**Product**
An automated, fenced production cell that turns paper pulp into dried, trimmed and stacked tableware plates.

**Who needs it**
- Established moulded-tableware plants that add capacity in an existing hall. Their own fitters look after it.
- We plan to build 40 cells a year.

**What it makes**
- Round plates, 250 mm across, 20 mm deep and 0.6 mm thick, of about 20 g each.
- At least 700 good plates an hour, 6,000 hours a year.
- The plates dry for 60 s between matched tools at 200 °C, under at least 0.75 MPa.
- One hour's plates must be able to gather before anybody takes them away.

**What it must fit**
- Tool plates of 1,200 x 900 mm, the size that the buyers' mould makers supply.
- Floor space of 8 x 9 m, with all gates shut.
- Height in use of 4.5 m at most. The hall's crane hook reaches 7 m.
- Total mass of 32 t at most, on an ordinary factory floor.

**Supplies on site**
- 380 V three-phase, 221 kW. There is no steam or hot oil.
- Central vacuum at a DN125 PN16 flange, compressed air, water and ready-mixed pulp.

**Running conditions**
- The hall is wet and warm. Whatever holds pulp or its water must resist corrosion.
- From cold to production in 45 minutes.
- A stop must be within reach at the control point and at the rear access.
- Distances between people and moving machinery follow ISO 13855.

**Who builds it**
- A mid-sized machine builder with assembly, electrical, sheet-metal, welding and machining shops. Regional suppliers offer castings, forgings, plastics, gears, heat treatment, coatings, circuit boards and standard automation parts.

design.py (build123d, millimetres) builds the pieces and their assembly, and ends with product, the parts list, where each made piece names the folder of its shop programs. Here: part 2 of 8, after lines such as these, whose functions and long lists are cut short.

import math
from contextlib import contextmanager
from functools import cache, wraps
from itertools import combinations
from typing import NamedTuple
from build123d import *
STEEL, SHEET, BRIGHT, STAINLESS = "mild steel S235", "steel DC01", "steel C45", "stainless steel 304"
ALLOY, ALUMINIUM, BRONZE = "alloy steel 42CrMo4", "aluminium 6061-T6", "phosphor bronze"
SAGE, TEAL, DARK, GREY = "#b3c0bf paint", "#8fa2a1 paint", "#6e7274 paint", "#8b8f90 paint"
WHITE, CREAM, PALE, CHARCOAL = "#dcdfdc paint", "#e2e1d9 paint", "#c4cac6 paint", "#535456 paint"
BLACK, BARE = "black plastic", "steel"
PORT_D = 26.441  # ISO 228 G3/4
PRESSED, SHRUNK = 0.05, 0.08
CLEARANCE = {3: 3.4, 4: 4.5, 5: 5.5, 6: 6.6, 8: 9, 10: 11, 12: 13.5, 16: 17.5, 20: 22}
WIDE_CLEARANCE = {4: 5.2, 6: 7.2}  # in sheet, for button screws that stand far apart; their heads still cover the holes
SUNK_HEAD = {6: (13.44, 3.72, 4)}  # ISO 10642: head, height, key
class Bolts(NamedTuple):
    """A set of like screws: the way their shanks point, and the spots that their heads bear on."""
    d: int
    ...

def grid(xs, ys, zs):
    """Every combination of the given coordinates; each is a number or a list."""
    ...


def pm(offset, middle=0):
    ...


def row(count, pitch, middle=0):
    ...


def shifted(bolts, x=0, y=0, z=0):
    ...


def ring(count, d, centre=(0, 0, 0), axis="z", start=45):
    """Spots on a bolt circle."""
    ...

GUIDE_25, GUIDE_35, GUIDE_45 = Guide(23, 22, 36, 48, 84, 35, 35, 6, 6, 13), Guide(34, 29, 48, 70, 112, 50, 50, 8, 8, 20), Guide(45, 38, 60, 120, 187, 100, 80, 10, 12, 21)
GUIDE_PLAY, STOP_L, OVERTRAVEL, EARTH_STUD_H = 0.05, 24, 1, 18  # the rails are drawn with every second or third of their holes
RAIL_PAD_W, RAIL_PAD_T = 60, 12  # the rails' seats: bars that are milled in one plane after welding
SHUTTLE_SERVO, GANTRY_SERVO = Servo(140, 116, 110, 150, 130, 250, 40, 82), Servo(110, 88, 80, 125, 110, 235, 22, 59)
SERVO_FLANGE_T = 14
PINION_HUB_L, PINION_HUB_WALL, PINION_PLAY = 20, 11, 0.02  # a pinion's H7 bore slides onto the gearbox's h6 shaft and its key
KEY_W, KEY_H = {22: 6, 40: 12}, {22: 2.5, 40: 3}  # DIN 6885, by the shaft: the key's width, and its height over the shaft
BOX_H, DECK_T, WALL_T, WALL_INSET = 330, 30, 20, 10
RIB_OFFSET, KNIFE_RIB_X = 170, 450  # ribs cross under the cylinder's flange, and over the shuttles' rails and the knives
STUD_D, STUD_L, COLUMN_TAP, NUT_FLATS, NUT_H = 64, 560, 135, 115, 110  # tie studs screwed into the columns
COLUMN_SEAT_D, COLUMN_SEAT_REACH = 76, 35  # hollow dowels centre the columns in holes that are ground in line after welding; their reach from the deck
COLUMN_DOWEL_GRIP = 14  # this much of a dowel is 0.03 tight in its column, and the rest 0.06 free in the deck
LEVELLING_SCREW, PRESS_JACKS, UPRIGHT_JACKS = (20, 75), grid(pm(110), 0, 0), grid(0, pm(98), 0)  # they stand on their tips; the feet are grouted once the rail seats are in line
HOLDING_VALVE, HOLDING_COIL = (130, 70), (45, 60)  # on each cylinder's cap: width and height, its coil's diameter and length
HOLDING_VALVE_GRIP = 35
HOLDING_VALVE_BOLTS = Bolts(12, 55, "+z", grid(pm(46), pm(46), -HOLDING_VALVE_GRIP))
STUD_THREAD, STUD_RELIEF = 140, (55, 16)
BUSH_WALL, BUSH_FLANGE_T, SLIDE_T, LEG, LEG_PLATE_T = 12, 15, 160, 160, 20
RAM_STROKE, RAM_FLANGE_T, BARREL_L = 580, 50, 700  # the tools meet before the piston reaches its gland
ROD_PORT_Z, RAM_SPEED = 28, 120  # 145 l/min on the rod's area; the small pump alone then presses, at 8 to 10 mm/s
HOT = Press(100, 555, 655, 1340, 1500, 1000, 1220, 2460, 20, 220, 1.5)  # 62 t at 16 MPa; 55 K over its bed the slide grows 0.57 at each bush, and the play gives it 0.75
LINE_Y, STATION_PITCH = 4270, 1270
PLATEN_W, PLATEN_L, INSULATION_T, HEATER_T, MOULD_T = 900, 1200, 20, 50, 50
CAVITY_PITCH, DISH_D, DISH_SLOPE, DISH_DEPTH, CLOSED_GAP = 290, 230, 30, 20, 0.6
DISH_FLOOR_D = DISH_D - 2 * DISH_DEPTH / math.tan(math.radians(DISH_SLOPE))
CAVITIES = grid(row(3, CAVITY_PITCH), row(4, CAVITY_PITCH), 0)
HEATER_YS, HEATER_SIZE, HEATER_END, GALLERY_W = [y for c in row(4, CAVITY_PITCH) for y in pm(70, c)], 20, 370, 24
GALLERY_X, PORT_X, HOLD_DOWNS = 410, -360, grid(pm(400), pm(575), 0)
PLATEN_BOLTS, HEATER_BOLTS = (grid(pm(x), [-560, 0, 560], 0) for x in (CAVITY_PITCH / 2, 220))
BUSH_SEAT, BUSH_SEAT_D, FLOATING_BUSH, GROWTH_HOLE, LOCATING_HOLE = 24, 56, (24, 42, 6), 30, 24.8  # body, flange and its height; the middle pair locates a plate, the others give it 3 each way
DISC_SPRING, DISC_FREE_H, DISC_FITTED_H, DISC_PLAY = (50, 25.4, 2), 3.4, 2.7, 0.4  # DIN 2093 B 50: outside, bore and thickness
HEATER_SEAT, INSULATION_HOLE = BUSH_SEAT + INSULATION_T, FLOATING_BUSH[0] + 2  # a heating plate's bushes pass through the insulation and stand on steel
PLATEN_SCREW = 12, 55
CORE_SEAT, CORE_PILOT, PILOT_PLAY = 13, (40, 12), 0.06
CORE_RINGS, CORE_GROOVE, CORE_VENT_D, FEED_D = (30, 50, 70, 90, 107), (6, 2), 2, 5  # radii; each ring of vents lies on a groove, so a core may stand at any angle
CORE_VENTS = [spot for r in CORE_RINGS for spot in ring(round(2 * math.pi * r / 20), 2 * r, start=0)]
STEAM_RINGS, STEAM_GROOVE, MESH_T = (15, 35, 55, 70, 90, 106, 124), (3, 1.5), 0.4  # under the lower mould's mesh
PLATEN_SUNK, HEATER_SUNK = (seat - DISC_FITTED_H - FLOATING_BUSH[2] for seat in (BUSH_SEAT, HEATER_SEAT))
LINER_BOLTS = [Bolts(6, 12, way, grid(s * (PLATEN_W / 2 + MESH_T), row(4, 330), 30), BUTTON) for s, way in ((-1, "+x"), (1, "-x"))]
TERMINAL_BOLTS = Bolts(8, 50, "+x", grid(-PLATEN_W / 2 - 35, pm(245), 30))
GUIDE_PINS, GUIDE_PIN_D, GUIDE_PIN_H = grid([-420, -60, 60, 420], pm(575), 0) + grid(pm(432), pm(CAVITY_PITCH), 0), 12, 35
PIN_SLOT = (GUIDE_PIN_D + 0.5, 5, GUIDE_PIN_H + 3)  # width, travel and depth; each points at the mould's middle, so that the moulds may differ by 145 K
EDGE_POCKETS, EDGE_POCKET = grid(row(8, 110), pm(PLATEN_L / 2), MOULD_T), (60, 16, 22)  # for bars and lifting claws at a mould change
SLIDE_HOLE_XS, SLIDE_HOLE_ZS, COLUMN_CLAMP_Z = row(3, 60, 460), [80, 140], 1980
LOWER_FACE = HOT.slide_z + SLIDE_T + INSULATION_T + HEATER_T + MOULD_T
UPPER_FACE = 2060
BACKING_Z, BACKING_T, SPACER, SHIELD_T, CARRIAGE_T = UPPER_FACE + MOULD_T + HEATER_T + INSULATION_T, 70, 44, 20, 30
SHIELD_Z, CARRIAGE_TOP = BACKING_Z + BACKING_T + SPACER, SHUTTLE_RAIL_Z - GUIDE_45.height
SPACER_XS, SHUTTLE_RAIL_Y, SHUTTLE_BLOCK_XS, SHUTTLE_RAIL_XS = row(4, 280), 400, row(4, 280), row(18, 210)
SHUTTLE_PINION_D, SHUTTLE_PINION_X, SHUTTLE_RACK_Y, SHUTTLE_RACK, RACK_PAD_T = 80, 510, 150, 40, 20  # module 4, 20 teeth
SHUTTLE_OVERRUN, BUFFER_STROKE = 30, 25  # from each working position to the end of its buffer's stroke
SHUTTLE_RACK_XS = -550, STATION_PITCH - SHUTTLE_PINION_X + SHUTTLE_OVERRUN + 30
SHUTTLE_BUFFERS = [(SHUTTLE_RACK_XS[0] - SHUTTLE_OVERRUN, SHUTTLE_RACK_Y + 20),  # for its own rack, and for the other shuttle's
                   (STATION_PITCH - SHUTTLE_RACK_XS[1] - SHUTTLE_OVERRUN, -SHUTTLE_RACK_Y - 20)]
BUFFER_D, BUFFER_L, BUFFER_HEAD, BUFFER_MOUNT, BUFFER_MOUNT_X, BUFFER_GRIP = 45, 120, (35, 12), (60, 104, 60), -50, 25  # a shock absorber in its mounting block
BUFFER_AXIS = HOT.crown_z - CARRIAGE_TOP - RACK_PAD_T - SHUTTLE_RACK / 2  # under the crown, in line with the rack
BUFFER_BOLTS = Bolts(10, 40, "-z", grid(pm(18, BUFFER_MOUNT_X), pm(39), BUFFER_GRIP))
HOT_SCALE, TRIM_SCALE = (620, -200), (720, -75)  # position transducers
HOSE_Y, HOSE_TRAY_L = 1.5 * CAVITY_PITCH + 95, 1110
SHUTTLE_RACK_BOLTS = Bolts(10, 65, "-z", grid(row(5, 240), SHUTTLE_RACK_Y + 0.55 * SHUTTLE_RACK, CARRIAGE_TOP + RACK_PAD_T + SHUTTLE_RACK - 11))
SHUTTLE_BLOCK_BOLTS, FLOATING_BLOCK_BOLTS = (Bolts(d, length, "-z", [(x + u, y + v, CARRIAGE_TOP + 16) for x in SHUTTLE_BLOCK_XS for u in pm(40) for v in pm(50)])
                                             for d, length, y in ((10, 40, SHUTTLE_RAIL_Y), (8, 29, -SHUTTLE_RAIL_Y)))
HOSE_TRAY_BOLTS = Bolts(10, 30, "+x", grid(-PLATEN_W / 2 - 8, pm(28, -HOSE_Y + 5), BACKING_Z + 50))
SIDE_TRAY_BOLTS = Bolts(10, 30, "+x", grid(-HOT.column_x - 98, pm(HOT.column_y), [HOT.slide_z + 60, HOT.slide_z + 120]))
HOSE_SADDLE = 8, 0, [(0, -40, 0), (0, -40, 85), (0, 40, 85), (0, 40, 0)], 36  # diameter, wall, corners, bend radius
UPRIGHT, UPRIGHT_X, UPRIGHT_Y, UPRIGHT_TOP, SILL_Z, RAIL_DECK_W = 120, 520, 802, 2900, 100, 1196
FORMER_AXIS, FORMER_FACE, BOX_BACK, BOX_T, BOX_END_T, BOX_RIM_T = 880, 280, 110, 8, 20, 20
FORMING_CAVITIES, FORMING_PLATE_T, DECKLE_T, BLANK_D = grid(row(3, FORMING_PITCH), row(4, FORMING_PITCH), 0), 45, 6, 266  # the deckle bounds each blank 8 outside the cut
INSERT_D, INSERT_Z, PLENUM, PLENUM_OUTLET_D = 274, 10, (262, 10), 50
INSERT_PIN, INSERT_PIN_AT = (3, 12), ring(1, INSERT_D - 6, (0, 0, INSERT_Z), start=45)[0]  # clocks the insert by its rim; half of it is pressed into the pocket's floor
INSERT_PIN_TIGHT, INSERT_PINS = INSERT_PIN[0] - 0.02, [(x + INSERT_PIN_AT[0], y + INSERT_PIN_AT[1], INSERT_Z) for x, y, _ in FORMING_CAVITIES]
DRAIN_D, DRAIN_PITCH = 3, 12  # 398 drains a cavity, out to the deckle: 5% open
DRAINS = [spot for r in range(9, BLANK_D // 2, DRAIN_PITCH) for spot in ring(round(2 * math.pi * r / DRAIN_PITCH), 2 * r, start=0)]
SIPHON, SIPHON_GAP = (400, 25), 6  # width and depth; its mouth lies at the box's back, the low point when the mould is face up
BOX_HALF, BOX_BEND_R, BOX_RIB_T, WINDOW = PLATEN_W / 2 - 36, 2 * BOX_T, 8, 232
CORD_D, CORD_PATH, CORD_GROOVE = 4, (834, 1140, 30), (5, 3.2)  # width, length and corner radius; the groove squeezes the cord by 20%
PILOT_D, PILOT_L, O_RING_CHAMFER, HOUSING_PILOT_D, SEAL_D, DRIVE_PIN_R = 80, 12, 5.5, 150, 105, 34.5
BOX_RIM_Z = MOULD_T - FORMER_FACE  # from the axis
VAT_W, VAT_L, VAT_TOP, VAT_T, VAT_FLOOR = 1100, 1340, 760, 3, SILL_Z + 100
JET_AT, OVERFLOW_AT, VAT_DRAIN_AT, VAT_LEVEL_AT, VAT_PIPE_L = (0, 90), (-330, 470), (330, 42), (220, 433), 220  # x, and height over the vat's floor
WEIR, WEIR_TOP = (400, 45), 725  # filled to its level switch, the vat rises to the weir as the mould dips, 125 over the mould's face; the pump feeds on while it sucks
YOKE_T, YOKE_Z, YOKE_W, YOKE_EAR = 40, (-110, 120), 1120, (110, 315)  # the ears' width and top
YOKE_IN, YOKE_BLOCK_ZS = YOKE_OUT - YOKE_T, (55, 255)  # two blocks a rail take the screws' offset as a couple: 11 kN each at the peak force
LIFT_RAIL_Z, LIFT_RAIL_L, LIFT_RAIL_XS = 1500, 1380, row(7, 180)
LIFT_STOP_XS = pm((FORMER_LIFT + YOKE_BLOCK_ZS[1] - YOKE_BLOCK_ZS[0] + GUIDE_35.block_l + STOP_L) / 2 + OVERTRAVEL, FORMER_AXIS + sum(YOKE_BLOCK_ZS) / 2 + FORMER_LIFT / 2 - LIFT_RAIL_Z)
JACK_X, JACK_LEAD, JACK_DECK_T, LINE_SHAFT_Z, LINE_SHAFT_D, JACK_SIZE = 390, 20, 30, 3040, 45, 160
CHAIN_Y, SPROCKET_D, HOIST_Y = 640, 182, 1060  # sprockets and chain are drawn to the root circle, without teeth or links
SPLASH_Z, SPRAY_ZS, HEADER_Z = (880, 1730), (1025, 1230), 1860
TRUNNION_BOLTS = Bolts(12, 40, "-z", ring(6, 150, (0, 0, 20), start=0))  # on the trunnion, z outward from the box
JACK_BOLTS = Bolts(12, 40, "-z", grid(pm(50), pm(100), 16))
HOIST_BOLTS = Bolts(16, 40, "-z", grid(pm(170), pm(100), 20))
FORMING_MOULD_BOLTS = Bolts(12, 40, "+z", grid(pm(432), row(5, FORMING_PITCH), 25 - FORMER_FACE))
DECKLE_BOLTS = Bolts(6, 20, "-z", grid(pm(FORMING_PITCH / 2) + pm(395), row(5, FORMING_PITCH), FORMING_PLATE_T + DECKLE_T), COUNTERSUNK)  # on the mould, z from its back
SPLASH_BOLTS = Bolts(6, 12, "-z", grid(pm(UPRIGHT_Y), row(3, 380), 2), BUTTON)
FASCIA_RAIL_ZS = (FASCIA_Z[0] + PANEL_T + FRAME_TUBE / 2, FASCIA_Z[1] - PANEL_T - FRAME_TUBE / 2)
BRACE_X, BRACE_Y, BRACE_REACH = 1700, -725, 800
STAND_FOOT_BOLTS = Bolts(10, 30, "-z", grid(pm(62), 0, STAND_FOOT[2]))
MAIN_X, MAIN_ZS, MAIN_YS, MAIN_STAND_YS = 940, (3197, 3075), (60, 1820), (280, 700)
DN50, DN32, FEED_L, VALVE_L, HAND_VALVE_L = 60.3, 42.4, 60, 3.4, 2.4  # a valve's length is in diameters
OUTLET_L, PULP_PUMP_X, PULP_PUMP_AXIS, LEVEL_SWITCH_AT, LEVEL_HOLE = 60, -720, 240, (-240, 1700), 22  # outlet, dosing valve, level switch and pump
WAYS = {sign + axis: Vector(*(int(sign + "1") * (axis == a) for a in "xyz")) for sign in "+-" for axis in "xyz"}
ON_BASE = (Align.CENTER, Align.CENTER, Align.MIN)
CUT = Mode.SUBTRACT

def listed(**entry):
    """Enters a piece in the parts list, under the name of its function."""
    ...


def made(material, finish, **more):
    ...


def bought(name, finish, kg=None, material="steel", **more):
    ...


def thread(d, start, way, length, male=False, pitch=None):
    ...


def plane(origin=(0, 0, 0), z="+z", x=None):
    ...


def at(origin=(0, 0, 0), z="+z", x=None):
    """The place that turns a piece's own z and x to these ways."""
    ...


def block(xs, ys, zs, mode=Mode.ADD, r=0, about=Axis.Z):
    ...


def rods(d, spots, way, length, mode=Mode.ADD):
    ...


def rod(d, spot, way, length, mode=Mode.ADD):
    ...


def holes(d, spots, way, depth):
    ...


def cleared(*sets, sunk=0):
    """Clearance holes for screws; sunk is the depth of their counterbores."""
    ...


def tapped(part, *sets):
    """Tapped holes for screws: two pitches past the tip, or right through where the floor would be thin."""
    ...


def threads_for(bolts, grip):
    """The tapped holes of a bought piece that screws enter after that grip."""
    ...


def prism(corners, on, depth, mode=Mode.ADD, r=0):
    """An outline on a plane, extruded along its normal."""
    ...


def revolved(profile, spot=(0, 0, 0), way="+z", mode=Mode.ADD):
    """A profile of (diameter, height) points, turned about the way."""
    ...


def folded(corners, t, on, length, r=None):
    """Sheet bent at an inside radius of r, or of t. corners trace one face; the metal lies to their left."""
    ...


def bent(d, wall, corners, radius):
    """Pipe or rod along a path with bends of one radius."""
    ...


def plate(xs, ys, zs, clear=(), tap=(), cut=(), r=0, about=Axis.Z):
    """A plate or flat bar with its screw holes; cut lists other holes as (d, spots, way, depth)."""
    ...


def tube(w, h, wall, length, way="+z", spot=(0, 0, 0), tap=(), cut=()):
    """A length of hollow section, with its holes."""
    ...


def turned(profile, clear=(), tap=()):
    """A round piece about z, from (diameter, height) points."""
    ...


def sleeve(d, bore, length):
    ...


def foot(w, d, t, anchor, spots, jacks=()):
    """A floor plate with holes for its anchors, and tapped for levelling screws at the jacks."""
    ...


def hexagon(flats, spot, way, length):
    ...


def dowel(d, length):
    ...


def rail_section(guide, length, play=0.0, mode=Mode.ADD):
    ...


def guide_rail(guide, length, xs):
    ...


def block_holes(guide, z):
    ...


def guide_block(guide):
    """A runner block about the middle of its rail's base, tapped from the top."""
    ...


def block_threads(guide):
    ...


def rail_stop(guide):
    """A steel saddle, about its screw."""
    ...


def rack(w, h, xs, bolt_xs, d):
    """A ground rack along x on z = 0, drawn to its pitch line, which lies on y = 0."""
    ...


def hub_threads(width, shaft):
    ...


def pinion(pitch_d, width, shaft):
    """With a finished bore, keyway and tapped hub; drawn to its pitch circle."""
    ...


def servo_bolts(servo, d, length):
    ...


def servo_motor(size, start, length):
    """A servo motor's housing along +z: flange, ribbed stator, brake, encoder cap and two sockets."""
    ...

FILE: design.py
def servo_output_profile(servo, play=0.0):
    """Shaft, planet carrier, rotor, brake disc and encoder shaft."""
    gear, end = servo.gear_l, servo.gear_l + servo.motor_l
    steps = [(servo.shaft, -servo.shaft_l, 30), (0.62 * servo.flange, 30, gear - 45), (20, gear - 45, gear + 25), (0.5 * servo.motor, gear + 25, end - 95),
             (20, end - 95, end - 75), (0.65 * servo.motor, end - 75, end - 65), (10, end - 65, end - 20)]
    profile = [(0, steps[0][1])]
    for k, (d, a, b) in enumerate(steps):
        grow = play if k % 2 else -play
        profile += [(d + 2 * play, a - grow * bool(k)), (d + 2 * play, b + grow + 2 * play * (k == len(steps) - 1))]
    return profile + [(0, profile[-1][1])]


def servo_case(servo, screw_d):
    with BuildPart() as part:
        block(servo.flange, servo.flange, (0, SERVO_FLANGE_T), r=10)
        rod(servo.pilot, (0, 0, -8), "+z", 8)
        rod(0.92 * servo.flange, (0, 0, 0), "+z", servo.gear_l)
        block(servo.motor, servo.motor, (servo.gear_l - 30, servo.gear_l), r=0.3 * servo.motor)
        servo_motor(servo.motor, servo.gear_l, servo.motor_l)
        revolved(servo_output_profile(servo, 0.1), mode=CUT)
        cleared(servo_bolts(servo, screw_d, SERVO_FLANGE_T))
    return part.part


def servo_output(servo, key_l):
    with BuildPart() as part:
        revolved(servo_output_profile(servo))
        block((0, servo.shaft / 2 + KEY_H[servo.shaft]), KEY_W[servo.shaft], (-servo.shaft_l, key_l - servo.shaft_l))
    return part.part


def induction_motor(d, spot, way, length, box_way):
    """A finned flange motor with its fan cowl and terminal box."""
    frame = at(spot, way)
    with BuildPart() as motor:
        revolved([(0, 0), (1.2 * d, 0), (1.2 * d, 16), (0.85 * d, 22), (0.85 * d, 0.66 * length), (d, 0.66 * length), (d, length - 35), (0.82 * d, length), (0, length)])
        with Locations((0, 0, 40)), PolarLocations(0, 12, angular_range=180):
            Box(d, 6, 0.66 * length - 45, align=ON_BASE)
    add(motor.part.moved(frame))
    with Locations(at(Vector(spot) + WAYS[way] * (0.22 * length), box_way)):
        Box(0.5 * d, 0.5 * d, 0.72 * d, align=ON_BASE)


def lifting_eyes(*spots):
    """DIN 580 eyes that a bought unit comes with."""
    rods(28, [(x, y, z - 15) for x, y, z in spots], "+z", 24)
    with Locations(*[at((x, y, z + 28), "+y") for x, y, z in spots]):
        Torus(20, 5.5)


@bought("DIN 580 eye bolt M12", "zinc steel", 0.18, threads=[thread(12, (0, 0, 0), "-z", 20, male=True)])
def make_eye_bolt():
    with BuildPart() as part:
        revolved([(0, -20), (12, -20), (12, 0), (30, 0), (26, 9), (0, 9)])
        with Locations(at((0, 0, 28), "+y")):
            Torus(20, 5.5)
    return part.part


@bought("weld-on earthing stud M6 with ring lug, lock washer and nut", "zinc steel", 0.02, STEEL)
def make_earth_stud():
    with BuildPart() as part:
        revolved([(0, 0), (20, 0), (20, 4), (13, 4), (13, 7), (6, 7), (6, EARTH_STUD_H), (0, EARTH_STUD_H)])
        hexagon(10, (0, 0, 7), "+z", 5)
    return part.part


@bought("stainless hose tail G3/4 with swivel nut", "stainless steel", 0.3, STAINLESS, threads=[thread(PORT_D, (0, 0, 0), "-z", 18, male=True)])
def make_hose_tail():
    with BuildPart() as part:
        revolved([(0, -18), (PORT_D, -18), (PORT_D, 0), (34, 0), (34, 70), (0, 70)])
        hexagon(41, (0, 0, 0), "+z", 22)
        holes(18, [(0, 0, -18)], "+z", 88)
    return part.part


# ================================================================ Presses
def columns(press, z=0):
    return grid(pm(press.column_x), pm(press.column_y), z)


def barrel_d(press):
    return press.bore + 50


def cylinder_bolts(press, z):
    return Bolts(20, 75, "-z", ring(8, barrel_d(press) + 60, (0, 0, z + RAM_FLANGE_T), start=22.5))


def ram_bolts(z):
    return Bolts(16, SLIDE_T + 20, "-z", ring(4, 140, (0, 0, z + SLIDE_T)))


def bush_bolts(press, z):
    return Bolts(10, 40, "-z", [spot for c in columns(press, z + SLIDE_T + BUSH_FLANGE_T) for spot in ring(4, press.column_d + 50, c, start=0)])


def deck(press, tap=(), cut=()):
    return plate(press.deck_w, press.deck_d, (0, DECK_T), tap=tap, cut=[(COLUMN_SEAT_D, columns(press), "+z", DECK_T), *cut])


def bed_deck(press, scale, *more):
    return deck(press, [cylinder_bolts(press, DECK_T)], [(barrel_d(press) + 8, [(0, 0, 0)], "+z", DECK_T), (16, [(*scale, 0)], "+z", DECK_T), *more])


def box_wall(length, tap=(), cut=()):
    """Along x, its outer face on y = 0."""
    return plate(length, (0, WALL_T), (0, BOX_H - 2 * DECK_T), tap=tap, cut=cut)


def long_wall_l(press):
    return press.deck_w - 2 * WALL_INSET


def cross_wall_l(press):
    return press.deck_d - 2 * (WALL_INSET + WALL_T)


def box_rib(length):
    return plate(length, WALL_T, (0, BOX_H - 2 * DECK_T))


def outer_rib_l(press, inner):
    """From the rib at that x to the cross wall."""
    return long_wall_l(press) / 2 - inner - 1.5 * WALL_T


def column(press):
    length, seat = press.crown_z - press.bed_top - 2 * press.collar, COLUMN_SEAT_REACH - press.collar
    with BuildPart() as part:
        rod(press.column_d, (0, 0, 0), "+z", length)
        for z, way in ((0, "+z"), (length, "-z")):
            revolved([(0, 0), (COLUMN_SEAT_D, 0), (COLUMN_SEAT_D, seat), (COLUMN_SEAT_D - 0.3, seat), (STUD_D, seat + 3.5), (STUD_D, COLUMN_TAP), (0, COLUMN_TAP)], (0, 0, z), way, CUT)
    return part.part


def column_threads(press):
    length, seat = press.crown_z - press.bed_top - 2 * press.collar, COLUMN_SEAT_REACH - press.collar + 4
    return [thread(STUD_D, (0, 0, seat), "+z", COLUMN_TAP - seat), thread(STUD_D, (0, 0, length - seat), "-z", COLUMN_TAP - seat)]


def guide_bush(press):
    """Packed with dry-film grease, and set true on its column before its screws are drawn up."""
    bore, body, flange = press.column_d + press.play, press.column_d + 2 * BUSH_WALL, press.column_d + 72
    return turned([(bore + 2, -SLIDE_T), (body - 2, -SLIDE_T), (body, 1 - SLIDE_T), (body, 0), (flange, 0), (flange, BUSH_FLANGE_T - 1), (flange - 2, BUSH_FLANGE_T), (bore + 2, BUSH_FLANGE_T),
                   (bore, BUSH_FLANGE_T - 1), (bore, 1 - SLIDE_T)], clear=[Bolts(10, BUSH_FLANGE_T, "-z", ring(4, press.column_d + 50, (0, 0, BUSH_FLANGE_T), start=0))])


def slide_holes(part, press, *tap):
    holes(press.column_d + 2 * BUSH_WALL + 3, columns(press), "+z", SLIDE_T)
    cleared(ram_bolts(0))
    tapped(part, bush_bolts(press, 0), *tap)


CAP_BOLTS = shifted(HOLDING_VALVE_BOLTS, z=-BARREL_L)


def cylinder_barrel(press):
    """Front flange on z = 0, with gland, honed bore, end cap and two ports."""
    d = barrel_d(press)
    with BuildPart() as part:
        revolved([(0, -BARREL_L), (d, -BARREL_L), (d, 0), (d + 110, 0), (d + 110, RAM_FLANGE_T), (230, RAM_FLANGE_T), (230, 95), (160.1, 95), (160.1, 10), (press.bore, 10),
                  (press.bore, 50 - BARREL_L), (0, 50 - BARREL_L)])
        holes(38, [(0, 0, -BARREL_L)], "+z", 50)
        holes(26, [(0, d / 2 + 55, ROD_PORT_Z)], "-y", d / 2 - 40)
        holes(28, [(0, 95, 44)], "-z", 36)
        cleared(cylinder_bolts(press, 0))
        tapped(part, CAP_BOLTS)
    return part.part


def cylinder_ram(press):
    top, bottom = press.slide_z - press.bed_top, 50 - BARREL_L
    return turned([(0, bottom), (press.bore - 0.1, bottom), (press.bore - 0.1, 10 - RAM_STROKE), (160, 10 - RAM_STROKE), (160, top - 35), (200, top - 35), (200, top), (0, top)], tap=[ram_bolts(top)])


@bought("flange-mounted press holding valve DN32, 21 MPa, 300 l/min, leak-free poppet with O-ring face, monitored, shut when its 24 V coil is off", "#6c6d70 paint", 8)
def make_holding_valve():
    """Holds a raised slide on the cylinder itself, whatever befalls the hoses; its port looks toward +y."""
    (w, h), (coil_d, coil_l) = HOLDING_VALVE, HOLDING_COIL
    with BuildPart() as part:
        block(w, w, (-h, 0), r=5)
        rod(coil_d, (w / 2, 0, -h / 2), "+x", coil_l)
        holes(38, [(0, 0, 0)], "-z", h - 12)
        holes(36, [(0, w / 2, -h / 2)], "-y", w / 2)
        cleared(HOLDING_VALVE_BOLTS, sunk=h - HOLDING_VALVE_GRIP)
    return part.part


@bought("magnetostrictive position transducer, 900 mm, SSI", "#77797b steel", 1.5, threads=[thread(16, (0, 0, 0), "-z", 20, male=True)])
def make_position_scale():
    with BuildPart() as part:
        revolved([(0, -20), (16, -20), (16, 0), (36, 0), (36, 70), (16, 70), (16, 1000), (0, 1000)])
        hexagon(41, (0, 0, 0), "+z", 14)
    return part.part


@bought("position magnet on its weld-on arm", DARK, 0.4, STEEL)
def make_scale_magnet():
    return plate((12, 40), (-20, 170), (0, 8), r=6)


@made(STEEL, DARK)
def make_stud_sleeve():
    return sleeve(95, 70, BOX_H - 2 * DECK_T)


@made(STEEL, DARK)
def make_inner_rib():
    return box_rib(2 * RIB_OFFSET - WALL_T)


@made(BRIGHT, "blackened steel")
def make_column_dowel():
    """z from the end that is pressed into the column."""
    tight, free, bore, length = COLUMN_SEAT_D + 0.03, COLUMN_SEAT_D - 0.06, STUD_D + 2, DECK_T + COLUMN_SEAT_REACH - 1
    return turned([(bore, 0), (tight - 2, 0), (tight, 1), (tight, COLUMN_DOWEL_GRIP), (free, COLUMN_DOWEL_GRIP + 1), (free, length - 1), (free - 2, length), (bore, length)])


@made(STEEL, DARK)
def make_press_foot():
    return foot(280, 280, LEG_PLATE_T, 20, grid(pm(108), pm(108), 0), PRESS_JACKS)


@made(ALLOY, "blackened steel", threads=[thread(STUD_D, (0, 0, 0), "+z", STUD_THREAD, male=True), thread(STUD_D, (0, 0, STUD_L), "-z", STUD_THREAD, male=True)])
def make_tie_stud():
    relief_d, relief_l = STUD_RELIEF
    end = [(0, 0), (STUD_D - 8, 0), (STUD_D, 4), (STUD_D, STUD_THREAD), (relief_d, STUD_THREAD), (relief_d, STUD_THREAD + relief_l), (STUD_D, STUD_THREAD + relief_l)]
    return turned(end + [(d, STUD_L - z) for d, z in reversed(end)])


@made(BRIGHT, "#8a8a8c zinc steel", threads=[thread(STUD_D, (0, 0, 0), "+z", NUT_H)])
def make_column_nut():
    with BuildPart() as part:
        hexagon(NUT_FLATS, (0, 0, 0), "+z", NUT_H)
        holes(STUD_D, [(0, 0, 0)], "+z", NUT_H)
    return part.part


# ================================================================ Hot presses
CROWN_RAIL_XS, DECK_RAIL_XS = [x + STATION_PITCH for x in SHUTTLE_RAIL_XS if x < -600], [x for x in SHUTTLE_RAIL_XS if abs(x) < 600]


def shuttle_rail_bolts(xs):
    """About the underside of the deck that they go into."""
    return Bolts(12, 55, "+z", grid(xs, pm(SHUTTLE_RAIL_Y), -GUIDE_45.seat - RAIL_PAD_T))


def rail_pad(length, d, xs):
    """The rail lies on z = 0."""
    return plate(length, RAIL_PAD_W, (0, RAIL_PAD_T), cut=[(d, grid(xs, 0, 0), "+z", RAIL_PAD_T)])


def platen_bolts(spots, z, way):
    return Bolts(*PLATEN_SCREW, way, [(x, y, z) for x, y, _ in spots])


LOWER_MOULD_BOLTS, UPPER_MOULD_BOLTS = platen_bolts(PLATEN_BOLTS, LOWER_FACE - PLATEN_SUNK, "-z"), platen_bolts(PLATEN_BOLTS, UPPER_FACE + PLATEN_SUNK, "+z")
LOWER_HEATER_BOLTS = platen_bolts(HEATER_BOLTS, LOWER_FACE - MOULD_T - HEATER_SUNK, "-z")
UPPER_HEATER_BOLTS = platen_bolts(HEATER_BOLTS, UPPER_FACE + MOULD_T + HEATER_SUNK, "+z")
VACUUM_PORTS = grid(PORT_X, pm(1.5 * CAVITY_PITCH), 0)
LOWER_PORTS = VACUUM_PORTS + [(PORT_X, CAVITY_PITCH / 2, 0)]  # the third is for blow-off air


@made(STEEL, DARK)
def make_hot_bed_deck():
    return bed_deck(HOT, HOT_SCALE)


@made(STEEL, DARK)
def make_hot_crown_deck():
    """One drilling serves above and below, and on either press."""
    buffers = Bolts(10, BUFFER_BOLTS.length, "+z", [(x + u, y + v, -w) for x, y in SHUTTLE_BUFFERS for u, v, w in BUFFER_BOLTS.spots])
    stands = [shifted(STAND_FOOT_BOLTS, STATION_PITCH - x, s * y, DECK_T) for x, y in [(BRACE_X, BRACE_Y)] + [(MAIN_X, y) for y in MAIN_STAND_YS] for s in (1, -1)]
    return deck(HOT, [shuttle_rail_bolts(CROWN_RAIL_XS), buffers, *stands])


@made(STEEL, DARK)
def make_hot_long_wall():
    """One drilling serves bed and crown; the crown's takes the fascia's outrigger."""
    xs = [x + u for x in pm(BRACE_X - STATION_PITCH) for u, _, _ in STAND_FOOT_BOLTS.spots]
    return box_wall(long_wall_l(HOT), cut=[(STAND_FOOT_BOLTS.d, grid(xs, 0, FASCIA_RAIL_ZS[0] - HOT.crown_z - DECK_T), "+y", WALL_T)])


@made(STEEL, DARK)
def make_hot_rib():
    return box_rib(outer_rib_l(HOT, RIB_OFFSET))


@made(STEEL, DARK)
def make_hot_cross_wall():
    return box_wall(cross_wall_l(HOT))


@made(STEEL, DARK)
def make_hot_press_leg():
    return tube(LEG, LEG, 8, HOT.bed_top - BOX_H - LEG_PLATE_T)


@made(BRIGHT, "chrome", threads=column_threads(HOT))
def make_hot_column():
    return column(HOT)


@made(BRIGHT, "blackened steel")
def make_column_collar():
    return turned([(COLUMN_SEAT_D + 0.2, 0), (170, 0), (170, HOT.collar - 4), (162, HOT.collar), (COLUMN_SEAT_D + 0.2, HOT.collar)])


@bought(f"clamp collar {HOT.column_d} x 130 x 20 with a mounting lug", DARK, 0.9, STEEL)
def make_column_clamp():
    with BuildPart() as part:
        rod(130, (0, 0, 0), "+z", 20)
        block((0, 95), 36, (0, 20), r=4)
        holes(HOT.column_d, [(0, 0, 0)], "+z", 20)
        block((0, 95), 3, (0, 20), CUT)
        rod(8, (78, -18, 10), "+y", 36)
        rod(13, (78, -18, 10), "-y", 8)
    return part.part


@made(BRONZE, "#77746c bronze")
def make_hot_guide_bush():
    return guide_bush(HOT)


@bought("hydraulic cylinder 220/160 x 580, 21 MPa, Viton seals", DARK, 175, threads=threads_for(CAP_BOLTS, HOLDING_VALVE_GRIP))
def make_hot_cylinder_barrel():
    return cylinder_barrel(HOT)


@bought("hydraulic cylinder 220/160 x 580, 21 MPa, Viton seals", "chrome", 155, threads=threads_for(ram_bolts(HOT.slide_z - HOT.bed_top), SLIDE_T))
def make_hot_cylinder_ram():
    return cylinder_ram(HOT)


@made(STEEL, DARK)
def make_hot_slide():
    x, y = HOT.column_x + 95, HOT.column_y + 100
    corner = [(x, y - 200), (x, y), (x - 280, y), (60, PLATEN_L / 2 + 10)]
    half = [(PLATEN_W / 2 + 70, 330)] + corner + [(-a, b) for a, b in reversed(corner)] + [(-PLATEN_W / 2 - 70, 330)]
    with BuildPart() as part:
        prism(half + [(-a, -b) for a, b in half], Plane.XY, SLIDE_T, r=15)
        slide_holes(part, HOT, shifted(LOWER_HEATER_BOLTS, z=-HOT.slide_z), shifted(SIDE_TRAY_BOLTS, z=-HOT.slide_z))
        for side, way in ((-1, "+y"), (1, "-y")):
            holes(10, grid([s * a for a in SLIDE_HOLE_XS for s in (1, -1)], side * y, SLIDE_HOLE_ZS), way, 15)
        holes(18, LOWER_PORTS, "+z", SLIDE_T)
        holes(PORT_D, LOWER_PORTS, "+z", 25)
    return part.part

@bought("glass-mica insulation board 20 mm, 500 C, cut to size", "#55585a plastic", 42, "glass")
def make_insulation_board():
    return plate(PLATEN_W - 40, PLATEN_L - 20, (0, INSULATION_T), cut=[(INSULATION_HOLE, HEATER_BOLTS, "+z", INSULATION_T), (20, LOWER_PORTS, "+z", INSULATION_T), (30, ring(4, 140), "+z", INSULATION_T)])


@made(STEEL, TEAL)
def make_heating_plate():
    """Grooves for eight heaters, and between them the vacuum gallery under each row of cavities; its ground face seals on the mould. Only its edges are painted, for 400 C."""
    with BuildPart() as part:
        block(PLATEN_W, PLATEN_L, (0, HEATER_T))
        with BuildSketch(Plane.XY.offset(HEATER_T)):
            with Locations(*[(HEATER_END - PLATEN_W / 2, y) for y in HEATER_YS]):
                SlotOverall(PLATEN_W, HEATER_SIZE)
            with Locations(*[((GALLERY_X + PORT_X) / 2, y) for y in row(4, CAVITY_PITCH)]):
                SlotCenterToCenter(GALLERY_X - PORT_X, GALLERY_W)
            with Locations((GALLERY_X, 0)):
                SlotCenterToCenter(3 * CAVITY_PITCH, GALLERY_W, rotation=90)
        extrude(amount=-HEATER_SIZE, mode=CUT)
        platen_holes(HEATER_BOLTS, HEATER_T, "-z", HEATER_SEAT)
        tapped(part, platen_bolts(PLATEN_BOLTS, HEATER_T + MOULD_T - PLATEN_SUNK, "-z"), TERMINAL_BOLTS)
        holes(18, LOWER_PORTS, "+z", HEATER_T)
        holes(CLEARANCE[6], HOLD_DOWNS, "+z", HEATER_T)  # for milling
    return part.part


@bought("bank of eight square tubular heaters 380 V 45 kW, with thermocouple, thermal fuse and terminal rail", DARK, 22, STAINLESS)
def make_heater_bank():
    with BuildPart() as part:
        for y in HEATER_YS:
            block((-PLATEN_W / 2 - 5, HEATER_END - 12), pm(HEATER_SIZE / 2 - 0.1, y), (HEATER_T - HEATER_SIZE, HEATER_T))
        block((-PLATEN_W / 2 - 45, -PLATEN_W / 2 - 2), 1060, (10, HEATER_T))
        rods(30, grid(-PLATEN_W / 2 - 45, row(8, 120), 30), "-x", 35)
        rods(24, TERMINAL_BOLTS.spots, "+x", 35)
        cleared(TERMINAL_BOLTS._replace(length=35), sunk=10)
    return part.part


def dish(z, way, mode, less=0.0):
    revolved([(0, 0), (DISH_D - 2 * less, 0), (DISH_FLOOR_D - 2 * less, DISH_DEPTH), (0, DISH_DEPTH)], z, way, mode)


def dish_depth(r):
    """At that radius."""
    return min(DISH_DEPTH, max(0, (DISH_D / 2 - r) * math.tan(math.radians(DISH_SLOPE))))


def ring_grooves(radii, wide, depths, z, way):
    """Round each cavity."""
    with BuildPart(mode=Mode.PRIVATE) as grooves:
        for r, depth in zip(radii, depths):
            revolved([(2 * r - wide, 0), (2 * r + wide, 0), (2 * r + wide, depth), (2 * r - wide, depth)], (0, 0, z), way)
    with Locations(*CAVITIES):
        add(grooves.part, mode=CUT)


def ring_feeds(radii):
    """Where the ring grooves cross the gallery in the heating plate."""
    return [(x + s * r, y, 0) for x, y, _ in CAVITIES for r in radii for s in (1, -1) if s > 0 or CAVITY_PITCH + r <= -PORT_X]


STEAM_DEPTHS = [round(dish_depth(r - STEAM_GROOVE[0] / 2) + STEAM_GROOVE[1], 1) for r in STEAM_RINGS]


def platen_holes(spots, face, way, seat=BUSH_SEAT):
    """Seats for the floating bushes."""
    for x, y, _ in spots:
        holes(GROWTH_HOLE if y else LOCATING_HOLE, [(x, y, face)], way, MOULD_T)
        holes(BUSH_SEAT_D, [(x, y, face)], way, seat)


@made(ALUMINIUM, "#9aa4a4 anodised aluminium")
def make_lower_mould():
    """The steam leaves through the liner, along seven ring grooves a cavity, and down to the gallery."""
    with BuildPart() as part:
        block(PLATEN_W, PLATEN_L, (0, MOULD_T))
        for x, y, _ in CAVITIES:
            dish((x, y, MOULD_T), "-z", CUT)
        platen_holes(PLATEN_BOLTS, MOULD_T, "-z")
        holes(GUIDE_PIN_D, [(x, y, MOULD_T) for x, y, _ in GUIDE_PINS], "-z", 25)
        tapped(part, *LINER_BOLTS)
        ring_grooves(STEAM_RINGS, STEAM_GROOVE[0], STEAM_DEPTHS, MOULD_T, "-z")
        holes(FEED_D, ring_feeds(STEAM_RINGS), "+z", MOULD_T)
    return part.part


@bought("mould liner, stainless 40 mesh, pressed to the mould, with hemmed skirts", "#9aa4a4 stainless steel", 1.5, STAINLESS)
def make_mould_liner():
    """Drawn as a sheet, without its meshes."""
    with BuildPart() as part:
        block(PLATEN_W + 2 * MESH_T, PLATEN_L, (20, MOULD_T + MESH_T))
        block(PLATEN_W, PLATEN_L, (0, MOULD_T), CUT)
        for x, y, _ in CAVITIES:
            dish((x, y, MOULD_T), "-z", Mode.ADD)
            dish((x, y, MOULD_T + MESH_T), "-z", CUT)
        holes(GUIDE_PIN_D + 2, [(x, y, MOULD_T) for x, y, _ in GUIDE_PINS], "+z", MESH_T)
        for bolts in LINER_BOLTS:
            holes(WIDE_CLEARANCE[bolts.d], bolts.spots, bolts.way, MESH_T)
    return part.part


def core_bolts(z):
    return Bolts(10, 40, "-z", [(x, y, z + MOULD_T - CORE_SEAT) for x, y, _ in CAVITIES])


@made(ALUMINIUM, "#74787a anodised aluminium")
def make_upper_mould():
    (wide, travel, deep), (pilot_d, pilot_l) = PIN_SLOT, CORE_PILOT
    with BuildPart() as part:
        block(PLATEN_W, PLATEN_L, (0, MOULD_T))
        cleared(core_bolts(0), sunk=CORE_SEAT)
        holes(pilot_d, CAVITIES, "+z", pilot_l + 1)
        platen_holes(PLATEN_BOLTS, 0, "+z")
        with BuildSketch():
            for x, y, _ in GUIDE_PINS:
                with Locations((x, y)):
                    SlotCenterToCenter(travel, wide, rotation=math.degrees(math.atan2(y, x)))
        extrude(amount=deep, mode=CUT)
        with BuildSketch(Plane.XY.offset(MOULD_T)):
            with Locations(*[spot[:2] for spot in EDGE_POCKETS]):
                SlotOverall(*EDGE_POCKET[:2])
        extrude(amount=-EDGE_POCKET[2], mode=CUT)
        ring_grooves(CORE_RINGS, CORE_GROOVE[0], [CORE_GROOVE[1]] * len(CORE_RINGS), 0, "+z")
        holes(FEED_D, ring_feeds(CORE_RINGS), "+z", MOULD_T)
    return part.part


@made(ALUMINIUM, "#74787a anodised aluminium")
def make_mould_core():
    """Hangs under z = 0, centred by its spigot and tapped blind from behind; vents over its floor and wall hold the wet plate on it."""
    d, length = CORE_PILOT[0] - PILOT_PLAY, CORE_PILOT[1]
    with BuildPart() as part:
        revolved([(0, -DISH_DEPTH), (DISH_FLOOR_D, -DISH_DEPTH), (DISH_D, 0), (d, 0), (d, length - 1), (d - 2, length), (0, length)])
        holes(10, [(0, 0, length)], "-z", 18)
        holes(CORE_VENT_D, CORE_VENTS, "-z", DISH_DEPTH)
    return part.part


@bought(f"half-length grooved pin ISO 8745 {GUIDE_PIN_D} x 60", "stainless steel", 0.053, STAINLESS)
def make_mould_pin():
    """Its raised grooves, which keep it tight in the hot mould, are drawn as a plain band."""
    d = GUIDE_PIN_D
    return turned([(0, 0), (d - 2, 0), (d + SHRUNK, 2), (d + SHRUNK, 24), (d, 25), (d, 56), (d - 3, 60), (0, 60)])


@made(BRIGHT, "blackened steel")
def make_floating_bush():
    """About its top; the body is as long as the plate and the fitted disc spring are thick, and a land under the flange centres the spring."""
    (body, flange, t), bore, length = FLOATING_BUSH, CLEARANCE[PLATEN_SCREW[0]], MOULD_T - PLATEN_SUNK
    land, land_end = DISC_SPRING[1] - DISC_PLAY, t + DISC_SPRING[2]
    return turned([(bore, -length), (body - 1, -length), (body, 0.5 - length), (body, -land_end), (land, 0.5 - land_end), (land, -t), (flange, -t), (flange, -0.5), (flange - 1, 0), (bore, 0)])


@bought(f"disc spring DIN 2093 B 50, free height {DISC_FREE_H}, heat-resistant X22CrMoV12-1", "blackened steel", 0.023, "spring steel")
def make_disc_spring():
    """As it is fitted, on its seat."""
    (d, bore, t), h = DISC_SPRING, DISC_FITTED_H
    return turned([(bore, h - t), (d - t, 0), (d, 0), (d, t), (bore + t, h), (bore, h)])


@made(STEEL, DARK)
def make_side_tray():
    """Covers the heater leads and hoses on the slide's outer side; from its bolting face toward -x."""
    with BuildPart() as part:
        folded([(0, 30), (0, 150), (-350, 150), (-350, 100)], 3, plane((0, 765, 0), "-y"), 1530)
        cleared(SIDE_TRAY_BOLTS._replace(spots=[(-3, b, c - HOT.slide_z) for _, b, c in SIDE_TRAY_BOLTS.spots], length=3))
    return part.part


@made(STEEL, DARK, folder="heating_plate")
def make_upper_heating_plate():
    return make_heating_plate()


@made(STEEL, DARK)
def make_backing_plate():
    """Vacuum and blow-off air enter at its outer edge and go down to the gallery."""
    with BuildPart() as part:
        block(PLATEN_W, PLATEN_L, (0, BACKING_T))
        tapped(part, shifted(UPPER_HEATER_BOLTS, z=-BACKING_Z))
        holes(10, [(-PLATEN_W / 2, s * y, z - BACKING_Z) for _, y, z in HOSE_TRAY_BOLTS.spots for s in (1, -1)], "+x", 25)
        holes(18, VACUUM_PORTS, "+z", 50)
        holes(18, [(-PLATEN_W / 2, y, 35) for _, y, _ in VACUUM_PORTS], "+x", PLATEN_W / 2 + PORT_X)
        holes(PORT_D, [(-PLATEN_W / 2, y, 35) for _, y, _ in VACUUM_PORTS], "+x", 25)
    return part.part


def buffer_block():
    """The mount stands on z = 0 and the head ends on x = 0; drawn pushed in to its stop."""
    (head_d, head_l), (length, width, height) = BUFFER_HEAD, BUFFER_MOUNT
    with BuildPart() as part:
        block(pm(length / 2, BUFFER_MOUNT_X), width, (0, height), r=4)
        revolved([(0, 0), (head_d, 0), (head_d, head_l), (BUFFER_D, head_l), (BUFFER_D, BUFFER_L), (0, BUFFER_L)], (0, 0, BUFFER_AXIS), "-x")
        cleared(BUFFER_BOLTS, sunk=height - BUFFER_GRIP)
    return part.part


@made(STEEL, DARK)
def make_carriage_spacer():
    return plate(SPACER, PLATEN_L - 60, (0, SPACER))


@made(STEEL, DARK)
def make_heat_shield():
    return plate(PLATEN_W, PLATEN_L - 30, (0, SHIELD_T))


@made(STEEL, DARK)
def make_shuttle_rack_pad():
    return plate(1080, SHUTTLE_RACK, (0, RACK_PAD_T), clear=[Bolts(10, RACK_PAD_T, "+z", grid(row(5, 240), 0.05 * SHUTTLE_RACK, 0))])


@bought(f"hydraulic shock absorber M{BUFFER_D}, stroke {BUFFER_STROKE}, 870 J, with fixed stop and mounting block", "blackened steel", 3.2)
def make_shuttle_buffer():
    return buffer_block()


@bought("roller guide rail, size 45, 3,780 long", BARE, 38)
def make_shuttle_rail():
    return guide_rail(GUIDE_45, 3780, SHUTTLE_RAIL_XS)


@bought("rack and pinion set, module 4", BARE, 15)
def make_shuttle_rack():
    return rack(SHUTTLE_RACK, SHUTTLE_RACK, SHUTTLE_RACK_XS, row(5, 240), 10)


@bought("rack and pinion set, module 4", BARE, 1.45, threads=hub_threads(SHUTTLE_RACK, SHUTTLE_SERVO.shaft))
def make_shuttle_pinion():
    return pinion(SHUTTLE_PINION_D, SHUTTLE_RACK, SHUTTLE_SERVO.shaft)


@bought("servo motor 3 kW 14 Nm with brake and absolute encoder, on a 10:1 planetary gearbox", CHARCOAL, 26)
def make_shuttle_servo():
    return servo_case(SHUTTLE_SERVO, 10)


@bought("servo motor 3 kW 14 Nm with brake and absolute encoder, on a 10:1 planetary gearbox", BARE, 7)
def make_shuttle_servo_shaft():
    return servo_output(SHUTTLE_SERVO, SHUTTLE_RACK + PINION_HUB_L)


@made(STEEL, DARK)
def make_shuttle_plate():
    lowered = [bolts._replace(spots=[(x, y, z - CARRIAGE_TOP) for x, y, z in bolts.spots]) for bolts in (SHUTTLE_RACK_BOLTS, SHUTTLE_BLOCK_BOLTS, FLOATING_BLOCK_BOLTS)]
    return plate(1120, PLATEN_L - 30, (-CARRIAGE_T, 0), tap=lowered, r=20)


@bought("long flanged roller runner block, size 45, C0 231 kN", BARE, 4.1)
def make_shuttle_block():
    """Eight of them pass the pressing force to the crown, at a third of their static rating."""
    with BuildPart() as part:
        block(GUIDE_45.block_l, 76, (8, GUIDE_45.height - 2))
        block(GUIDE_45.block_l - 40, GUIDE_45.block_w, (GUIDE_45.height - 16, GUIDE_45.height))
        rail_section(GUIDE_45, GUIDE_45.block_l, GUIDE_PLAY, CUT)
        holes(CLEARANCE[10], block_holes(GUIDE_45, GUIDE_45.height), "-z", 16)
    return part.part


@bought("shoulder screw ISO 7379 10 x 16, M8", "blackened steel", 0.025, threads=[thread(8, (0, 0, -16), "-z", 13, male=True)])
def make_shoulder_screw():
    with BuildPart() as part:
        revolved([(0, -29), (8, -29), (8, -16), (10, -16), (10, 0), (16, 0), (16, 6.5), (15, 7), (0, 7)])
        with BuildSketch(Plane.XY.offset(7)):
            RegularPolygon(2.5, 6, major_radius=False)
        extrude(amount=-4, mode=CUT)
    return part.part


@made(STEEL, DARK)
def make_hose_tray():
    with BuildPart() as part:
        folded([(-55, 22), (-55, 0), (55, 0), (55, 22)], 3, plane((-HOSE_TRAY_L, 0, 0), "+x"), HOSE_TRAY_L)
    return part.part


@made(STEEL, DARK)
def make_hose_tray_flange():
    return plate((-8, 0), 120, (-27, 66), cut=[(CLEARANCE[10], grid(0, pm(28), 50), "-x", 8)])


@made(STEEL, GREY)
def make_hose_saddle():
    return bent(*HOSE_SADDLE)


# ================================================================ Rotary former
def lift_block_bolts():
    return Bolts(8, 50, "+z", [(x + u, z + v, -YOKE_T) for x in pm(UPRIGHT_X) for z in YOKE_BLOCK_ZS for u, v, _ in block_holes(GUIDE_35, 0)])


def jack_spots(y):
    return grid(pm(JACK_X), y, 0)


def jack_deck(ys, more=()):
    """y = 0 is over the uprights."""
    with BuildPart() as part:
        block(1180, ys, (0, JACK_DECK_T), r=10)
        holes(100, jack_spots(0), "+z", JACK_DECK_T)
        tapped(part, JACK_BOLTS._replace(spots=[(x + u, v, JACK_DECK_T + w) for x in pm(JACK_X) for u, v, w in JACK_BOLTS.spots]), *more)
    return part.part


@made(STEEL, DARK)
def make_former_upright():
    """Tapped for a splash wall on either x."""
    half, zs = UPRIGHT / 2, row(3, 380, sum(SPLASH_Z) / 2 - LEG_PLATE_T)
    return tube(UPRIGHT, UPRIGHT, 8, UPRIGHT_TOP - LEG_PLATE_T, cut=[(6, grid(half, 0, zs), "-x", 10), (6, grid(-half, 0, zs), "+x", 10)])


@made(STEEL, DARK)
def make_upright_foot():
    return foot(200, 260, LEG_PLATE_T, 20, grid(pm(60), pm(98), 0), UPRIGHT_JACKS)


@made(STEEL, DARK)
def make_cross_sill():
    return tube(100, 100, 6, 2 * UPRIGHT_X - UPRIGHT, "+x")


@made(STEEL, DARK)
def make_long_sill():
    return tube(100, 100, 6, 2 * UPRIGHT_Y - UPRIGHT, "+y")


@made(STEEL, DARK)
def make_front_jack_deck():
    return jack_deck((-130, 130))


@made(STEEL, DARK)
def make_rear_jack_deck():
    return jack_deck((-130, 420), [HOIST_BOLTS._replace(spots=[(JACK_X + u, HOIST_Y - UPRIGHT_Y + v, JACK_DECK_T + w) for u, v, w in HOIST_BOLTS.spots])])


@made(STEEL, DARK)
def make_rail_deck():
    seats = [(s * -SHUTTLE_PINION_X, s * (SHUTTLE_RACK_Y - SHUTTLE_PINION_D / 2), 0) for s in (1, -1)]
    motors = Bolts(10, 40, "-z", [(x + u, y + v, DECK_T + w) for x, y, _ in seats for u, v, w in servo_bolts(SHUTTLE_SERVO, 10, 40).spots])
    return plate(RAIL_DECK_W, 2 * UPRIGHT_Y - UPRIGHT, (0, DECK_T), tap=[motors, shuttle_rail_bolts(DECK_RAIL_XS)], cut=[(SHUTTLE_SERVO.pilot + 3, seats, "+z", DECK_T)])


@made(STEEL, DARK)
def make_shuttle_rail_pad():
    return rail_pad(RAIL_DECK_W, CLEARANCE[12], DECK_RAIL_XS)


@made(STEEL, DARK)
def make_lift_rail_pad():
    return rail_pad(LIFT_RAIL_L, GUIDE_35.rail_screw, LIFT_RAIL_XS + LIFT_STOP_XS)


@made(STAINLESS, "#6d7173 stainless steel")
def make_vat_trough():
    half, depth = VAT_W / 2, VAT_TOP - VAT_FLOOR
    with BuildPart() as part:
        folded([(-half - 35, depth - VAT_T), (-half, depth - VAT_T), (-half, 0), (half, 0), (half, depth - VAT_T), (half + 35, depth - VAT_T)], VAT_T, plane((0, VAT_L / 2, 0), "-y"), VAT_L)
    return part.part


def vat_end(*openings):
    return plate(VAT_W + 20, (0, VAT_T), (0, VAT_TOP - VAT_FLOOR), cut=[(d, [(x, 0, z)], "+y", VAT_T) for d, (x, z) in openings])


@made(STAINLESS, "#6d7173 stainless steel")
def make_vat_front():
    return vat_end()


@made(STAINLESS, "#6d7173 stainless steel")
def make_vat_back():
    return vat_end((89, JET_AT), (89, OVERFLOW_AT), (DN50 + 0.1, VAT_DRAIN_AT), (LEVEL_HOLE, VAT_LEVEL_AT))


@made(STAINLESS, "stainless steel")
def make_vat_overflow():
    return tube_pipe(88.9, 3, VAT_PIPE_L)


def wall_duct(size, height):
    """A channel that stands on z = 0, its flanges against a wall on y = 0."""
    half, deep = size[0] / 2, size[1]
    with BuildPart() as part:
        folded([(half, 0), (half, deep), (-half, deep), (-half, 0)], VAT_T, Plane.XY, height)
    return part.part


@made(STAINLESS, "#6d7173 stainless steel")
def make_vat_weir():
    return wall_duct(WEIR, WEIR_TOP - VAT_FLOOR - VAT_T)


@made(STAINLESS, "#6d7173 stainless steel")
def make_siphon_duct():
    """Covers the trunnion's bore, so that the vacuum draws each shot's water off the box's back; under 6 litres stay in."""
    return wall_duct(SIPHON, BOX_BACK - BOX_T - SIPHON_GAP - BOX_RIM_Z - BOX_RIM_T)


@made(STAINLESS, "stainless steel")
def make_pulp_flange():
    return pipe_flange(88.9, 200, 160, 8)


def tube_pipe(d, wall, length, cut=()):
    with BuildPart() as part:
        revolved([(d - 2 * wall, 0), (d, 0), (d, length), (d - 2 * wall, length)])
        for hole in cut:
            holes(*hole)
    return part.part


def pipe_flange(pipe, d, circle, count):
    """EN 1092-1 PN16 slip-on flange."""
    return turned([(pipe + 0.1, 0), (d, 0), (d, 19), (d - 2, 20), (pipe + 0.1, 20)], clear=[Bolts(16, 20, "+z", ring(count, circle, start=22.5))])


@made(STAINLESS, "stainless steel")
def make_jet_pipe():  # stirs the pulp from the bottom
    return tube_pipe(88.9, 3, VAT_L + VAT_PIPE_L, [(12, grid(s * 45, 0, row(9, 140, VAT_L / 2)), way, 8) for s, way in ((1, "-x"), (-1, "+x"))])


@made(STAINLESS, "#5c6062 stainless steel")
def make_splash_wall():
    return plate(2 * UPRIGHT_Y + 60, SPLASH_Z[1] - SPLASH_Z[0], (0, 2), clear=[SPLASH_BOLTS], cut=[(22, grid(0, [z - sum(SPLASH_Z) / 2 for z in SPRAY_ZS], 0), "+z", 2)])


@bought("stainless shower bar 1,300 long with eleven fan nozzles, 20 bar, weld-on, elbow inlet at its middle", "stainless steel", 1.6, STAINLESS)
def make_spray_bar():
    """Lies against the wall on x = 0; its inlet goes through the wall and looks up."""
    nozzles = grid(-8.5, row(11, 115), 0)
    with BuildPart() as part:
        block((-17, 0), 1300, 17, r=3, about=Axis.Y)
        block((-4, 18), 16, 16, r=3, about=Axis.X)
        rods(13, nozzles, "-z", 24)
        holes(5, nozzles, "-z", 20)
        holes(12, [(-8.5, -646, 0)], "+y", 1292)
        holes(10, [(-8.5, 0, 0)], "+x", 24)
        holes(8, [(11, 0, 0)], "+z", 8)
        holes(2, [(x, y, -17) for x, y, _ in nozzles], "-x", 8)
    return part.part


@made(STAINLESS, "#6d7173 stainless steel")
def make_spray_header():
    return tube(30, 30, 3, 2 * UPRIGHT_Y + 60, "+y", (0, -UPRIGHT_Y - 30, 0), cut=[(1.5, grid(-15, row(15, 90), 0), "+x", 5)])


@made(STAINLESS, "#6d7173 stainless steel")
def make_spray_header_cap():
    return plate(30, (-3, 0), 30, r=6, about=Axis.Y)


@bought("corrosion-resistant ball guide rail, size 35, 1,380 long, hard-chromed", BARE, 8.8)
def make_lift_rail():
    return guide_rail(GUIDE_35, LIFT_RAIL_L, LIFT_RAIL_XS + LIFT_STOP_XS)


@bought("buffered end stop that bolts through a size 35 rail", BLACK, 0.13)
def make_lift_stop():
    return rail_stop(GUIDE_35)


@bought("corrosion-resistant ball runner block, size 35, with scrapers, double seals and food-grade lubrication unit", BARE, 1.4, threads=block_threads(GUIDE_35))
def make_lift_block():
    return guide_block(GUIDE_35)


@made(STAINLESS, "#6d7173 stainless steel")
def make_suction_box():
    """Back and sides, about the turning axis, the open face down."""
    with BuildPart() as part:
        folded([(BOX_HALF, BOX_RIM_Z + BOX_RIM_T), (BOX_HALF, BOX_BACK), (-BOX_HALF, BOX_BACK), (-BOX_HALF, BOX_RIM_Z + BOX_RIM_T)], BOX_T, plane((0, PLATEN_L / 2 - BOX_END_T, 0), "-y"), PLATEN_L - 2 * BOX_END_T, BOX_BEND_R)
    return part.part


@made(STAINLESS, "#6d7173 stainless steel")
def make_suction_box_rib():
    """Three of them back the skin against the vacuum of every shot, and carry the squeeze; the notches let the water run along the back."""
    cuts = [(140, grid(row(3, 250), -BOX_RIB_T / 2, 0), "+y", BOX_RIB_T), (60, grid(pm(125), -BOX_RIB_T / 2, BOX_BACK - BOX_T + 2), "+y", BOX_RIB_T)]
    return plate(2 * (BOX_HALF - BOX_T), BOX_RIB_T, (BOX_RIM_Z + BOX_RIM_T, BOX_BACK - BOX_T), cut=cuts, r=25, about=Axis.Y)


@made(STAINLESS, "#6d7173 stainless steel")
def make_suction_box_end():
    """Bored for the trunnion's pilot; the chamfer holds its O-ring."""
    with BuildPart() as part:
        block(PLATEN_W - 56, (BOX_RIM_Z + BOX_RIM_T, BOX_BACK + 8), (-BOX_END_T, 0))
        revolved([(0, 0), (PILOT_D + 2 * O_RING_CHAMFER, 0), (PILOT_D, O_RING_CHAMFER), (PILOT_D, BOX_END_T), (0, BOX_END_T)], way="-z", mode=CUT)
        tapped(part, TRUNNION_BOLTS)
    return part.part


@made(STAINLESS, "#6d7173 stainless steel")
def make_suction_box_rim():
    with BuildPart() as part:
        block(PLATEN_W, PLATEN_L, (BOX_RIM_Z, BOX_RIM_Z + BOX_RIM_T))
        for x, y, _ in FORMING_CAVITIES:
            block(pm(WINDOW / 2, x), pm(WINDOW / 2, y), 2 * FORMER_FACE, CUT, r=30)
        tapped(part, FORMING_MOULD_BOLTS)
    return part.part

@made(ALUMINIUM, "#74787a anodised aluminium")
def make_forming_mould():
    """Twelve pockets for the inserts, each open to the suction box."""
    (w, length, r), (wide, deep), grip = CORD_PATH, CORD_GROOVE, BOX_RIM_Z - FORMING_MOULD_BOLTS.spots[0][2]
    with BuildPart() as part:
        block(PLATEN_W, PLATEN_L, (0, FORMING_PLATE_T))
        holes(INSERT_D, [(x, y, INSERT_Z) for x, y, _ in FORMING_CAVITIES], "+z", FORMING_PLATE_T)
        holes(PLENUM_OUTLET_D, FORMING_CAVITIES, "+z", INSERT_Z)
        holes(INSERT_PIN_TIGHT, INSERT_PINS, "-z", INSERT_Z)
        with BuildSketch():
            RectangleRounded(w + wide, length + wide, r + wide / 2)
            RectangleRounded(w - wide, length - wide, r - wide / 2, mode=CUT)
        extrude(amount=deep, mode=CUT)
        cleared(Bolts(12, grip, "-z", [(x, y, grip) for x, y, _ in FORMING_MOULD_BOLTS.spots]), sunk=FORMING_PLATE_T - grip)
        tapped(part, DECKLE_BOLTS)
    return part.part


def forming_face(over):
    """From the flange up to the rim and down into the dish, that far over the insert."""
    step, flange, rim = BLANK_D - 2 * (MESH_T - over), FORMING_PLATE_T - MESH_T + over, MOULD_T + over
    return [(step, flange), (step, rim), (DISH_D, rim), (DISH_FLOOR_D, rim - DISH_DEPTH), (0, rim - DISH_DEPTH)]


@made(ALUMINIUM, "#74787a anodised aluminium")
def make_forming_insert():
    """Drained all over, floor, wall and rim, to the plenum in its back; z from the mould's back."""
    d, (plenum_d, plenum_h) = INSERT_D - 0.2, PLENUM
    with BuildPart() as part:
        revolved([(0, INSERT_Z + plenum_h), (plenum_d, INSERT_Z + plenum_h), (plenum_d, INSERT_Z), (d - 2, INSERT_Z), (d, INSERT_Z + 1), (d, FORMING_PLATE_T - MESH_T)] + forming_face(0))
        holes(DRAIN_D, DRAINS, "+z", MOULD_T)
        holes(INSERT_PIN[0] + 0.2, [INSERT_PIN_AT], "+z", INSERT_PIN[1] / 2 + 1)
    return part.part


@listed(bought="ISO2338 {}x{}".format(*INSERT_PIN))
def make_insert_pin():
    return dowel(*INSERT_PIN)


@made(STAINLESS, "#6d7173 stainless steel")
def make_deckle_plate():
    """Clamps each screen all round, and blinds all but the twelve blanks."""
    (head, height, _), top = SUNK_HEAD[DECKLE_BOLTS.d], FORMING_PLATE_T + DECKLE_T
    with BuildPart() as part:
        block(PLATEN_W, PLATEN_L, (FORMING_PLATE_T, top), r=5)
        holes(BLANK_D + 0.6, FORMING_CAVITIES, "+z", top)
        cleared(DECKLE_BOLTS)
        for spot in DECKLE_BOLTS.spots:
            revolved([(0, 0), (head, 0), (DECKLE_BOLTS.d, height), (0, height)], spot, "-z", CUT)
    return part.part


@bought("endless O-ring cord 4 mm, 3,900 long, EPDM", "black rubber", 0.055, "rubber EPDM")
def make_mould_seal():
    """Stretched on the groove's inner wall, which the vacuum draws it against."""
    (w, length, r), inward = CORD_PATH, (CORD_GROOVE[0] - CORD_D) / 2 + 0.1
    with BuildPart() as part:
        path = Wire.make_rect(w - 2 * inward, length - 2 * inward)
        path = path.fillet_2d(r - inward, path.vertices())
        with BuildSketch(Plane(path @ 0, z_dir=path % 0)) as section:
            Circle(CORD_D / 2)
        sweep(section.sketch, path=path)
    return part.part


@listed(bought=f"ORING {PILOT_D}x{CORD_D}")
def make_trunnion_o_ring():
    with BuildPart() as part:
        Torus((PILOT_D + CORD_D) / 2, CORD_D / 2)
    return part.part


@bought("forming screen, stainless 50 mesh sintered to a backing mesh, pressed to the insert", "#8d9092 stainless steel", 0.1, STAINLESS)
def make_forming_screen():
    """Drawn as a sheet, without its meshes."""
    return turned([(INSERT_D - 1, FORMING_PLATE_T - MESH_T), (INSERT_D - 1, FORMING_PLATE_T)] + forming_face(MESH_T) + forming_face(0)[::-1])
